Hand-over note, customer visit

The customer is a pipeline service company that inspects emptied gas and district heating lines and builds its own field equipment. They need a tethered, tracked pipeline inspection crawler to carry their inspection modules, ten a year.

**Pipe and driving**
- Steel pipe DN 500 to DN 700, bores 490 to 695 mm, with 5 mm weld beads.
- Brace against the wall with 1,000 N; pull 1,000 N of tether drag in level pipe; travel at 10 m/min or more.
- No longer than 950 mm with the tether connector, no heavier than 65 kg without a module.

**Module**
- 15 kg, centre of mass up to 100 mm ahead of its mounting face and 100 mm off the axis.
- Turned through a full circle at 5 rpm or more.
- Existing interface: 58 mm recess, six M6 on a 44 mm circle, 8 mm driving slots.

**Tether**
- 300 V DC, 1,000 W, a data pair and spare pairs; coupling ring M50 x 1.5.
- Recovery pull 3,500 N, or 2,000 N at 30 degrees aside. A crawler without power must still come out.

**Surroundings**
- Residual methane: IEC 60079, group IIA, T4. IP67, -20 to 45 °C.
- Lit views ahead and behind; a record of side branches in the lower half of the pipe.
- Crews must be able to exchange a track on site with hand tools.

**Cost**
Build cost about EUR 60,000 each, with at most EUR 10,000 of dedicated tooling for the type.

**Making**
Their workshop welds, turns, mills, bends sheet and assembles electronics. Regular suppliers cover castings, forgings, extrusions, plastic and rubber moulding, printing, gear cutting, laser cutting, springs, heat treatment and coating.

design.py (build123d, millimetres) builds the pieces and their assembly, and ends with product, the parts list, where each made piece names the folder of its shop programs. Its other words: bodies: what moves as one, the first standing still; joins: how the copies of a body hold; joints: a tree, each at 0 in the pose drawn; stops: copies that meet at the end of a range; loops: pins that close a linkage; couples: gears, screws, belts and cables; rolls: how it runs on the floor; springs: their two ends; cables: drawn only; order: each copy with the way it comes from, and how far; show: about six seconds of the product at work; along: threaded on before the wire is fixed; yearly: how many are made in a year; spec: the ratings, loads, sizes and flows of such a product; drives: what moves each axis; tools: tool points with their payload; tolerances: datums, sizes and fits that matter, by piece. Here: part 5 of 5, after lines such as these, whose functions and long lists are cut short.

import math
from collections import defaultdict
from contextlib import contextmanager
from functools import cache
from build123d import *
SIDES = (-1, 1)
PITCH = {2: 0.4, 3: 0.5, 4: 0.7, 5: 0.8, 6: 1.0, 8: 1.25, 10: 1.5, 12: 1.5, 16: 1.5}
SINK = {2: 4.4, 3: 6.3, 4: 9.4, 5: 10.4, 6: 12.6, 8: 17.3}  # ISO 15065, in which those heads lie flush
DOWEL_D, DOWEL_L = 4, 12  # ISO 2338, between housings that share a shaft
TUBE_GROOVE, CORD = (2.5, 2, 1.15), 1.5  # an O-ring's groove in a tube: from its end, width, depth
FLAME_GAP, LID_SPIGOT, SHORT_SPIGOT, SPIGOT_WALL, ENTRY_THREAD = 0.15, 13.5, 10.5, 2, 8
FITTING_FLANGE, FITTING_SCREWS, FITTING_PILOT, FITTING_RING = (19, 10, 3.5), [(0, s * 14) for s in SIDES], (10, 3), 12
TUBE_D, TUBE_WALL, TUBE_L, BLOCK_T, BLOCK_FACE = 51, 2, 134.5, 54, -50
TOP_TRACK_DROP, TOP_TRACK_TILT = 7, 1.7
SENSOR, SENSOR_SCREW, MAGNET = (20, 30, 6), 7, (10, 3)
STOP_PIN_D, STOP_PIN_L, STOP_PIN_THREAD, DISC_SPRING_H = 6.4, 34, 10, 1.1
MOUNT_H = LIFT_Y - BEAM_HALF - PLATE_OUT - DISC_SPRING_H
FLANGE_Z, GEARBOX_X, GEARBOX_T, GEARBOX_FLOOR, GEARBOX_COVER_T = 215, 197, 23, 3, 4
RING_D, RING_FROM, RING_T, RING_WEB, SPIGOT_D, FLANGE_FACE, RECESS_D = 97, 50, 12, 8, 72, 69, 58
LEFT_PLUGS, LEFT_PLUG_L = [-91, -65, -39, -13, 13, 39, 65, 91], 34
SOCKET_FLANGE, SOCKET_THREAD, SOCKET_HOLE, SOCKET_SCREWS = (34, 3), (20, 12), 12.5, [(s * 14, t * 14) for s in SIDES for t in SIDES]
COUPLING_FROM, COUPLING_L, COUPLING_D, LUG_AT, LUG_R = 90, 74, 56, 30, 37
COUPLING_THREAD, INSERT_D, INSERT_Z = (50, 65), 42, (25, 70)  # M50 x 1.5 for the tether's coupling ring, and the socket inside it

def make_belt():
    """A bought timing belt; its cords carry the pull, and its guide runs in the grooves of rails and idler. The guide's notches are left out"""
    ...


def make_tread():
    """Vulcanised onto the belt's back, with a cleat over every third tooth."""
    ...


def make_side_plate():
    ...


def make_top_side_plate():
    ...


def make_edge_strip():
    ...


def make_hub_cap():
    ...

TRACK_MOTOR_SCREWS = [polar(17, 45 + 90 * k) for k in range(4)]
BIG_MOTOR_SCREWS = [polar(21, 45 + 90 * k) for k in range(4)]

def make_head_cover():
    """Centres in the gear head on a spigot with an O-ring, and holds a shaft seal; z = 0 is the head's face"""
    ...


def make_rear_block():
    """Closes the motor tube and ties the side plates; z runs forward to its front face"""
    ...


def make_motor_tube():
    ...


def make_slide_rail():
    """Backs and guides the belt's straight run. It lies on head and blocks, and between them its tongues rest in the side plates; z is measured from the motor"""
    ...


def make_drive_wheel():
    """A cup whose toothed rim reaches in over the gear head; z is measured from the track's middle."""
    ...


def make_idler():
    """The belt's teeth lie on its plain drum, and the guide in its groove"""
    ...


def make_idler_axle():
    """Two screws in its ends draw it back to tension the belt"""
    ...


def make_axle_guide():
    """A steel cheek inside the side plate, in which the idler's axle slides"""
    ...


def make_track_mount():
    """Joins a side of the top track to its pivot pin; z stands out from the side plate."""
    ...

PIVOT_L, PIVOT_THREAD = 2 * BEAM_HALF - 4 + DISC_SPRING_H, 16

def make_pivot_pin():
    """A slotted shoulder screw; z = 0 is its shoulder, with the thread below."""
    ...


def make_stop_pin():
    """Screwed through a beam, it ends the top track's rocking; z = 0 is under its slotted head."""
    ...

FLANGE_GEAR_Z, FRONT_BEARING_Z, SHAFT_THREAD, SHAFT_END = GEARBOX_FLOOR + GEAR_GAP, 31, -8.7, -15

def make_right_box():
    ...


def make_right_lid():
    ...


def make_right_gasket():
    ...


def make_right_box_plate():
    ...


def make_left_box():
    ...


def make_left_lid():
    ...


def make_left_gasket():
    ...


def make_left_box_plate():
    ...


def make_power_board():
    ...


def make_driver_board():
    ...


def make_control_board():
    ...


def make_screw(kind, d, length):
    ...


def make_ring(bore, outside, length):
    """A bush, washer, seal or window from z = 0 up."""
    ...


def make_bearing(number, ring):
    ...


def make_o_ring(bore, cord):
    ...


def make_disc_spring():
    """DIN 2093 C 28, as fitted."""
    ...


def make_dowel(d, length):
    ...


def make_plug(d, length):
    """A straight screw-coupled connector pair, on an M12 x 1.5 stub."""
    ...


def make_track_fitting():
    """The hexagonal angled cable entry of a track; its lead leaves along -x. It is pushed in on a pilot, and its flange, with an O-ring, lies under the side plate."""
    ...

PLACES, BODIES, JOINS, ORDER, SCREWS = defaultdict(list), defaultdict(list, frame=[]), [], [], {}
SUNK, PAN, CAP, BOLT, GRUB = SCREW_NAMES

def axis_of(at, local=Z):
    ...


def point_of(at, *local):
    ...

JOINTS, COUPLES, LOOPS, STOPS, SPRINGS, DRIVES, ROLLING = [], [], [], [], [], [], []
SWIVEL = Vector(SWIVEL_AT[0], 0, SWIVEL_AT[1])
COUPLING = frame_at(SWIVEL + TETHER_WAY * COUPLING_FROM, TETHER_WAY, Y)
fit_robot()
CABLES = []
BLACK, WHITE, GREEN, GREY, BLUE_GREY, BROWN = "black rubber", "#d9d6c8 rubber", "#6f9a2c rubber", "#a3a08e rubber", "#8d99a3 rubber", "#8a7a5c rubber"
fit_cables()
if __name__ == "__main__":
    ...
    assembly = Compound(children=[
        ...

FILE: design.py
        *[at * make_o_ring(60.5, CORD) for at in PLACES["Head O-ring"]],  # Head O-ring
        *[at * make_head_cover() for at in PLACES["Head cover"]],  # Head cover
        *[at * make_screw(SUNK, 2, 6) for at in PLACES["Countersunk screw M2x6"]],  # Countersunk screw M2x6
        *[at * make_dowel(DOWEL_D, DOWEL_L) for at in PLACES["Dowel 4x12"]],  # Dowel 4x12
        *[at * make_drive_wheel() for at in PLACES["Drive wheel"]],  # Drive wheel
        *[at * make_o_ring(TUBE_D - 2 * CORD, CORD) for at in PLACES["Tube O-ring"]],  # Tube O-ring
        *[at * make_motor_tube() for at in PLACES["Motor tube"]],  # Motor tube
        *[at * make_rear_block() for at in PLACES["Rear block"]],  # Rear block
        *[at * make_slide_rail() for at in PLACES["Slide rail"]],  # Slide rail
        *[at * make_screw(SUNK, 4, 12) for at in PLACES["Countersunk screw M4x12"]],  # Countersunk screw M4x12
        *[at * make_side_plate() for at in PLACES["Side plate"]],  # Side plate
        *[at * make_axle_guide() for at in PLACES["Axle guide"]],  # Axle guide
        *[at * make_screw(SUNK, 5, 14) for at in PLACES["Countersunk screw M5x14"]],  # Countersunk screw M5x14
        *[at * make_screw(CAP, 4, 8) for at in PLACES["Cap screw M4x8"]],  # Cap screw M4x8
        *[at * make_bearing(6902, "outer") for at in PLACES["Bearing 6902 outer ring"]],  # Bearing 6902 outer ring
        *[at * make_bearing(6902, "inner") for at in PLACES["Bearing 6902 inner ring"]],  # Bearing 6902 inner ring
        *[at * make_hub_cap() for at in PLACES["Hub cap"]],  # Hub cap
        *[at * make_idler() for at in PLACES["Idler"]],  # Idler
        *[at * make_idler_axle() for at in PLACES["Idler axle"]],  # Idler axle
        *[at * make_bearing(6001, "outer") for at in PLACES["Bearing 6001 outer ring"]],  # Bearing 6001 outer ring
        *[at * make_bearing(6001, "inner") for at in PLACES["Bearing 6001 inner ring"]],  # Bearing 6001 inner ring
        *[at * make_belt() for at in PLACES["Belt"]],  # Belt
        *[at * make_tread() for at in PLACES["Tread"]],  # Tread
        *[at * make_track_fitting() for at in PLACES["Track cable fitting"]],  # Track cable fitting
        *[at * make_o_ring(FITTING_RING, CORD) for at in PLACES["Fitting O-ring"]],  # Fitting O-ring
        *[at * make_screw(CAP, 4, 35) for at in PLACES["Cap screw M4x35"]],  # Cap screw M4x35
        *[at * make_ring(6.4, 12, 1.6) for at in PLACES["Washer M6"]],  # Washer M6
        *[at * make_screw(BOLT, 6, 16) for at in PLACES["Bolt M6x16"]],  # Bolt M6x16
        *[at * make_top_side_plate() for at in PLACES["Top side plate"]],  # Top side plate
        *[at * make_edge_strip() for at in PLACES["Edge strip"]],  # Edge strip
        *[at * make_screw(SUNK, 2, 5) for at in PLACES["Countersunk screw M2x5"]],  # Countersunk screw M2x5
        *[at * make_hub_cap() for at in PLACES["Top hub cap"]],  # Top hub cap
        *[at * make_track_mount() for at in PLACES["Track mount"]],  # Track mount
        *[at * make_disc_spring() for at in PLACES["Friction washer"]],  # Friction washer
        *[at * make_pivot_pin() for at in PLACES["Pivot pin"]],  # Pivot pin
        *[at * make_stop_pin() for at in PLACES["Stop pin"]],  # Stop pin
        *[at * make_right_box_plate() for at in PLACES["Right box plate"]],  # Right box plate
        *[at * make_right_box() for at in PLACES["Right box"]],  # Right box
        *[at * make_power_board() for at in PLACES["Power board"]],  # Power board
        *[at * make_plug(21, 45) for at in PLACES["Plug"]],  # Plug
        *[at * make_right_gasket() for at in PLACES["Right gasket"]],  # Right gasket
        *[at * make_right_lid() for at in PLACES["Right lid"]],  # Right lid
        *[at * make_screw(CAP, 4, 10) for at in PLACES["Cap screw M4x10"]],  # Cap screw M4x10
        *[at * make_left_box_plate() for at in PLACES["Left box plate"]],  # Left box plate
        *[at * make_left_box() for at in PLACES["Left box"]],  # Left box
        *[at * make_control_board() for at in PLACES["Control board"]],  # Control board
        *[at * make_driver_board() for at in PLACES["Driver board"]],  # Driver board
        *[at * make_plug(21, LEFT_PLUG_L) for at in PLACES["Left plug"]],  # Left plug
        *[at * make_left_gasket() for at in PLACES["Left gasket"]],  # Left gasket
        *[at * make_left_lid() for at in PLACES["Left lid"]],  # Left lid
    ])


def thread(male, d, start, end, at=(0, 0), pitch=None):
    return {"male": male, "d": d, "pitch": pitch or PITCH[d], "from": [*at, start], "to": [*at, end]}


def made(material, finish, folder=None, **more):
    return {"material": material, "finish": finish, **({"folder": folder} if folder else {}), **more}


def bought(name, finish="steel", material="steel", **more):
    return {"bought": name, "finish": finish, "material": material, **more}


def screw_entry(kind, d, length):
    if kind in (SUNK, PAN):
        start = (d - SINK[d]) / 2 if kind == SUNK else 0
        return bought(f"{kind} M{d}x{length} slotted, A2 stainless, thread lock", "stainless steel", "stainless steel", threads=[thread(True, d, start, -length)])
    return {"bought": f"{kind} M{d}x{length}", "finish": "stainless steel"}


def gearmotor(name, text, grams, screw_points):
    return {name: bought(text, "black paint", "steel", grams=grams, threads=[thread(False, 4, 0, -9, p) for p in screw_points]),
            f"{name} shaft": bought(text, grams=40)}


def wet_bearing(number):
    """For seats outside the sealed housings."""
    return bought(f"ball bearing {number}-2RS, stainless, sealed both sides", "stainless steel", "stainless steel")


def socket_plug(name, grams):
    return bought(name, "stainless steel", "stainless steel", grams=grams, threads=[thread(False, SOCKET_THREAD[0], SOCKET_FLANGE[1], SOCKET_THREAD[1] + 1, pitch=1)])


def connector(name, grams, length=ENTRY_THREAD):
    return bought(name, "stainless steel", "stainless steel", grams=grams, threads=[thread(True, 12, 0, -length)])


def gland_entry(size, kind="cable gland"):
    return bought(f"{kind} M{size} x 1.5, stainless, Ex d, IP68", "stainless steel", "stainless steel", threads=[thread(True, size, 0, -ENTRY_THREAD)])


ALU, HARD_ALU, INOX, STEEL, GEAR_STEEL = "aluminium 6061-T6", "aluminium 7075-T6", "stainless steel 304", "structural steel S355", "alloy steel 42CrMo4"
FREE_INOX, BARE = "stainless steel 303", "stainless steel"
YELLOW, ORANGE, RED, PALE, GREY_GREEN = "#e3bf1e paint", "#ee5a1c paint", "#c9302c paint", "#d2d6d4 paint", "#b9bba8 paint"
DARK, BELT_RUBBER = "#35343a anodised aluminium", "#3b3936 rubber"
BALL_SCREW = "ball screw 16 x 4 of hardened stainless steel 440C, right and left hand, ends machined and seal land ground, with two stainless nuts with wipers"
BEVELS = "bevel gear pair, module 2, 14 and 28 teeth, case-hardened, pinion on its ground shaft"
SLIP_RING = "sealed slip ring IP67, 12 ways 5 A, with absolute encoder"
BRONZE = {"finish": "bronze", "material": "bronze"}
RUBBER = {"finish": BLACK, "material": "rubber FKM"}

PIECES = {
    **{name: made(ALU, DARK) for name in ("Side plate", "Top side plate", "Gear head", "Head cover", "Motor plate", "Rear block", "Motor tube", "Idler", "Hub cap", "Nose bracket",
                                          "Lift tube", "Lift tube cap")},
    "Drive wheel": made("aluminium 7075-T6", DARK),
    "Top hub cap": made(ALU, "#b9795a anodised aluminium", "hub_cap"),
    "Track mount": made(ALU, DARK, threads=[thread(False, 10, MOUNT_H, 0, (0, TOP_TRACK_DROP))]),
    "Pivot pin": made(FREE_INOX, BARE, threads=[thread(True, 10, -3, -PIVOT_THREAD)]),
    "Stop pin": made("stainless steel 420", BARE, threads=[thread(True, 8, -2, -STOP_PIN_THREAD)]),
    "Flange shaft": made(FREE_INOX, BARE, threads=[thread(True, 20, SHAFT_THREAD, SHAFT_END, pitch=1.5)]),
    "Tread": made("rubber NBR", BELT_RUBBER),
    "Belt": bought("timing belt 360 H 200, neoprene with aramid cords, nylon-faced teeth, notched K8 guide", BELT_RUBBER, "rubber CR"),
    "Slide rail": made("acetal (POM) filled with PTFE", "black plastic"),
    **{name: made(INOX, BARE) for name in ("Edge strip", "Axle guide", "Right track bracket", "Left track bracket", "Rating plate", "Yoke", "Tow post", "Rotation tube")},
    **{name: made(FREE_INOX, BARE) for name in ("Drive shaft", "Idler axle", "Post", "Spacer", "Guide pin", "Scissor pin", "Tip pin", "Link pin", "Spring seat", "Guide rod",
                                                "Short sleeve", "Flange ring", "Tube cap")},
    "Coupling": made(FREE_INOX, BARE, threads=[thread(True, *COUPLING_THREAD, COUPLING_L, pitch=1.5)]),
    "Way strip": made("stainless spring steel 301", "dark grey steel"),
    **{name: made(ALU, YELLOW) for name in ("Lower deck", "Upper frame", "Web", "Screw block", "Steady", "Lift gear case", "Lift gear cover", "Camera arm", "Camera post")},
    **{name: made(HARD_ALU, ORANGE) for name in ("Carriage", "Lower inner arm", "Upper inner arm", "Inner link")},
    **{name: made(ALU, ORANGE) for name in ("Carrier", "Beam", "Arm hub", "Knee cap")},
    **{name: made(STEEL, ORANGE) for name in ("Arm cheek", "Lower outer arm", "Upper outer arm", "Outer link")},
    "Slot rail": made("wear steel 450 HB", ORANGE),
    **{name: made("phosphor bronze", "bronze") for name in ("Slide block", "Keeper")},
    "Spring": made("hard-drawn stainless spring steel 302", BARE),
    **{name: made(GEAR_STEEL, "blackened steel") for name in ("Pinion", "Idler gear", "Screw gear", "Flange gear", "Motor sleeve")},
    **{name: made(ALU, GREY_GREEN) for name in ("Gearbox case", "Gearbox cover", "Rear box", "Rear lid")},
    **{name: made(ALU, PALE) for name in ("Right box", "Right lid", "Right box plate", "Left box", "Left lid", "Left box plate")},
    **{name: made("rubber NBR", BLACK) for name in ("Right gasket", "Left gasket", "Rear gasket", "Camera gasket")},
    **{name: made(ALU, RED) for name in ("Camera housing", "Camera bezel", "Upright", "Upright foot")},
    **{name: made("FR4", "green plastic") for name in ("Power board", "Driver board", "Control board", "Lamp board")},
    "Keel": made(ALU, YELLOW), "Tow foot": made(INOX, BARE),
    "Roller": made("stainless steel 420", BARE), "Roller sleeve": made("phosphor bronze", "bronze"),

    **gearmotor("Track gearmotor", "brushless gear motor 48 V 130 W 4500 rpm, 40 mm, 50:1, 12 N m, with 0.4 N m power-off brake and encoder", 1050, TRACK_MOTOR_SCREWS),
    **gearmotor("Lift gearmotor", "brushless gear motor 48 V 100 W 3000 rpm, 52 mm, 53:1, 12 N m, with 0.4 N m two-coil power-off brake and serial multi-turn absolute encoder", 1600, BIG_MOTOR_SCREWS),
    **gearmotor("Rotation gearmotor", "brushless gear motor 48 V 70 W 3600 rpm, 52 mm, 120:1, 15 N m, with 0.4 N m power-off brake and encoder", 1500, BIG_MOTOR_SCREWS),
    "Bevel pinion": bought(BEVELS), "Bevel wheel": bought(BEVELS),
    "Ball screw": bought(BALL_SCREW, BARE, BARE), "Ball nut": bought(BALL_SCREW, BARE, BARE),
    "Slip ring": bought(SLIP_RING, "black plastic", "aluminium", grams=80), "Slip ring rotor": bought(SLIP_RING, grams=15),
    **{f"Bearing {n} {ring} ring": {"bought": f"BEARING {n}"} for n in (6000, 6005, 6803, 6805) for ring in ("inner", "outer")},
    **{f"Bearing {n} {ring} ring": wet_bearing(n) for n in (6001, 6800, 6902) for ring in ("inner", "outer")},
    "Rod bush": bought("plain bush 10 x 12 x 10, PTFE-lined", **BRONZE), "Rod wiper": bought("wiper seal 10 x 14 x 3", **RUBBER),
    "Arm bush": bought("plain bush 12 x 14 x 24, cut to length", **BRONZE), "Gear bush": bought("plain bush 10 x 12 x 15.5, cut to length", **BRONZE),
    "Trunnion bush": bought("plain bush 12 x 14 x 5, cut to length", **BRONZE), "Pivot bush": bought("plain bush 14 x 16 x 24, cut to length", **BRONZE),
    "Steady bush": bought("plain bush 16 x 22 x 32", "black plastic", "acetal (POM)"),
    "Shaft seal 20": bought("lip seal 20 x 26 x 3", **RUBBER), "Shaft seal 30": bought("lip seal 30 x 40 x 5", **RUBBER),
    "Screw seal": bought("lip seal 16 x 26 x 5", **RUBBER),
    "Head O-ring": {"bought": "ORING 60.5x1.5"}, "Tube O-ring": {"bought": "ORING 48x1.5"}, "Collar O-ring": {"bought": "ORING 60x1.5"}, "Lift tube O-ring": {"bought": "ORING 55x1.5"},
    "Fitting O-ring": {"bought": "ORING 12x1.5"},
    "Needle bearing": bought("drawn cup needle bearing HK 1210, 12 x 16 x 10"),
    "Pinion shim": bought("shim ring 21 x 26, 0.3 to 0.7, chosen for the mesh"), "Wheel shim": bought("shim ring DIN 988 20 x 28, 0.3 to 0.7, chosen for the backlash"),
    "Keeper shim": bought("shim ring DIN 988 6 x 12, stainless, 0.3 to 1.8, chosen for 0.2 of play", BARE, BARE),
    "Key 3x3x18": bought("parallel key DIN 6885 A 3 x 3 x 18"), "Key 6x6": bought("parallel key DIN 6885 A 6 x 6 x 20"),
    "Key 3x3": bought("parallel key DIN 6885 A 3 x 3 x 10"), "Key 8x7": bought("parallel key DIN 6885 A 8 x 7 x 22"),
    **{f"Dowel {size}": {"bought": f"ISO2338 {size}", "finish": "stainless steel"} for size in ("4x12", "6x32", "8x35", "10x26")},
    "Friction washer": bought("disc spring DIN 2093 C 28, stainless, free height 1.8", flexible=True),
    "Earth lug": bought("ring terminal M4 for 1.5 mm2, tinned, with locking teeth", "steel", "copper"),
    "Washer M6": {"bought": "ISO7089 M6"}, "Lock nut M6": {"bought": "ISO7040 M6"}, "Lock nut M8": {"bought": "ISO7040 M8"},
    "Shaft nut": bought("slotted shaft nut DIN 70852 M20 x 1.5", threads=[thread(False, 20, 0, 6, pitch=1.5)]),
    "Dog screw": bought("dog point set screw ISO 4028 M8 x 12, A2 stainless, thread lock", "stainless steel", "stainless steel", threads=[thread(True, 8, 0, -7.3)]),
    "Sensor magnet": {"bought": "MAGNET 10x3"},
    "Force sensor": bought("magneto-inductive distance sensor 20 x 30 x 6, range 4 to 27 mm, 12 V, IP68", "black plastic", "aluminium", grams=10,
                           threads=[{"male": False, "d": 3, "pitch": PITCH[3], "from": [s * SENSOR_SCREW, 0, 0], "to": [s * SENSOR_SCREW, 6, 0]} for s in SIDES]),
    "Range sensor": bought("laser range sensor 18 mm, 12 V 1 W, IP68", "black plastic", grams=50),
    "Camera module": bought("camera 12 V 2 W in a metal case, with wide-angle lens", DARK, "aluminium", grams=25),
    "Lamp window": bought("toughened glass disc 44 x 6", "clear", "glass"), "Lens window": bought("toughened glass disc 32 x 6", "clear", "glass"),
    "Converter": bought("two-way DC converter 300 V to 48 V, 1000 W, output limited to 21 A, with fuse and insulation monitor", "aluminium", "aluminium", grams=380),
    "Modem": bought("tether modem for video and CAN, 48 V 5 W", "black plastic", "aluminium", grams=90),
    "Gland": gland_entry(12), "Trunk gland": gland_entry(16), "Cone gland": gland_entry(12, "low conical cable gland"),
    "Plug": connector("round connector pair, 7 pins 13 A, Ex d, IP68, keyed", 60), "Camera plug": connector("round connector pair, 10 pins 5 A, Ex d, IP68, keyed", 110),
    "Upright plug": socket_plug("angled plug with coupling ring and long backshell, 7 pins 16 A, Ex d, IP68, keyed", 140), "Lift plug": connector("angled connector pair with potted tail, 12 pins 10 A, screened, Ex d, IP68, keyed", 160, 5),
    "Rear box plug": socket_plug("angled plug with coupling ring, 7 pins 16 A, Ex d, IP68, keyed", 90),
    "Track cable fitting": bought("flanged angled cable entry with keyed plug and potted tail, 12 pins 8 A, screened, Ex d, IP68", BARE, BARE, grams=60),
    "Flange socket": bought("flange socket with gasket, 7 pins 16 A, Ex d, IP68, keyed", "stainless steel", "stainless steel", grams=30,
                            threads=[thread(True, SOCKET_THREAD[0], SOCKET_FLANGE[1], SOCKET_THREAD[1], pitch=1)]),
    "Cable clip": bought("cable clip 16 x 3.6, stainless", "stainless steel", "stainless steel"),
    "Module socket": bought("module socket, 12 pins 5 A, IP68, keyed", "stainless steel", "stainless steel", grams=15),
    "Left plug": connector("round connector pair, 12 pins 8 A, screened, Ex d, IP68, in eight key positions, one for each lead", 45),
    "Tether socket": bought("tether socket insert in a metal shell with its own seals, 8 pins 400 V 8 A, IP68, keyed", "#2a3340 plastic", "aluminium", grams=90),
    "Tether cap": bought("dust cap M50 x 1.5", "#2a3340 plastic", "PA6", threads=[thread(False, COUPLING_THREAD[0], 0, COUPLING_THREAD[1] - COUPLING_L, pitch=1.5)]),
    **{name: screw_entry(*size) for name, size in SCREWS.items()},
}
for piece_name, entry in PIECES.items():
    if "bought" not in entry:
        entry.setdefault("folder", piece_name.lower().replace(" ", "_"))

product = {
    "name": "Tracked pipeline inspection crawler",
    "yearly": 10,
    "pieces": PIECES,
    "bodies": dict(BODIES),
    # Glue is retaining compound on keyed hubs, pin ends and bearing seats, and epoxy on way strips, the tubes of lift and rotation unit, windows, sensors, caps and inserts.
    # Screws are set with thread lock, and the metal joints of gear cases and motor faces with flange sealant; neither is drawn
    # Boxes, cameras and motor tubes are flameproof housings (Ex d IIA): lids, bezels, tubes and caps close them on long unpainted spigots, with the water seals
    #   outside these flame paths; entries have 8 mm of thread, and the glasses are cemented behind shoulders. They are sized for 8 bar inside, and tested with 12.
    "joins": JOINS,
    "joints": JOINTS,
    "stops": STOPS,
    "loops": LOOPS,
    "couples": COUPLES,
    "springs": SPRINGS,
    # The lift's force is that of all four nuts together; in 489 mm pipe it takes up to 14500 N, with friction, to press with 1000 N.
    "drives": DRIVES,
    "rolls": {"along": [1, 0, 0], "wheels": ROLLING},
    "tools": [{"on": "Flange shaft-1", "at": [GEARBOX_X + FLANGE_FACE, 0, FLANGE_Z], "payload_kg": 15}],
    # Rails: 300 V 3.7 A from the surface unit, through tether and coupling to the converter in the rear box;
    #   48 V 21 A, the converter's own limit, by 2 x 4 mm2 and two 23 A contacts a pole to the control board (left box), which fuses each driver with 6.3 A;
    #   48 V 0.6 A, fused there with 2 A, by 0.5 mm2 cores to the power board (right box) and on to the modem;
    #     the seven pins of the rear box's plug take this supply and its return, CAN high and low, two video lines and their screen;
    #   12 V 0.5 A from the power board to each camera with its lamps, and to the sensors; control and driver boards make their own low voltages.
    # All drives at their ratings draw 17 A with brakes, module and cameras; the three tracks at their peak would draw 19.5 A with brakes and cameras.
    # The controller throttles all five drives together, so that the whole stays below 17.8 A, or 950 W from the tether.
    # Each of the five motors has its own driver board (48 V, 6 A peak), which also feeds its brake and reads its encoder,
    #   through one cable from the left box: right track, left track, top track, lift, rotation.
    #   Hall sensors and encoders get 5 V, and their cores have a screen of their own. The lift's encoder is absolute over all its turns, and sends on one encoder line.
    # Cameras with lamps, range sensors and the right force sensor go to the power board; the left force sensor and
    #   the slip ring (module supply, flange encoder) to the control board. Data reach the modem by CAN, video on cores of its own.
    # The stop button on the surface unit cuts the 300 V: the drives stop and the brakes close. Braking current goes back up the tether.
    # For a recovery, a pair of the tether feeds the second coil of the lift's brake (48 V 0.15 A) straight from the surface: the springs
    #   and the top track's weight drive the ball screws back, and the robot skids out under its own weight, with about 1200 N at most.
    # The tether's earth core is screwed to the coupling and to the rear box; only these two carry 300 V.
    # Cables are tied to the frames and lower arms that they lie on; the ties are not drawn
    "cables": CABLES,
    "order": ORDER,
    # The three bearings of each ball screw are screwed down and lined up on it; then their dowel holes are reamed with the deck, from below.
    # So are those of the tow foot and the keels.
    "tolerances": {"together": [[name, "Lower deck"] for name in ("Lift gear case", "Steady", "Screw block", "Tow foot", "Keel")]},
    "show": [{"move": {"roll": 200}, "seconds": 1.2}, {"move": {"lift": 55}, "seconds": 2},
             {"move": {"roll": 400, "top track": -270, "flange": 180}, "seconds": 1.6}, {"move": {"flange": -180, "pitch": 6}, "seconds": 1.4},
             {"move": {"flange": 0, "pitch": 0}, "seconds": 0.8}, {"move": {"lift": 0}, "seconds": 1.5}],
    "spec": {"grams": 51000, "volts": 300, "watts": 1000, "ip": 67, "use": "vehicle, outdoor, wet", "celsius": [-20, 45],
             "loads": [{"on": "Tread-3", "newtons": 1000, "way": [0, 0, -1]},
                       {"on": "Tow post-1", "newtons": 3500, "way": [-1, 0, 0], "at": list(SWIVEL)},
                       {"on": "Coupling-1", "newtons": 3500, "way": axis_of(COUPLING), "at": point_of(COUPLING, 0, 0, COUPLING_THREAD[1])},
                       {"on": "Coupling-1", "newtons": 2000, "way": axis_of(COUPLING * Rot(0, 30, 0)), "at": point_of(COUPLING, 0, 0, COUPLING_THREAD[1])}]},
}
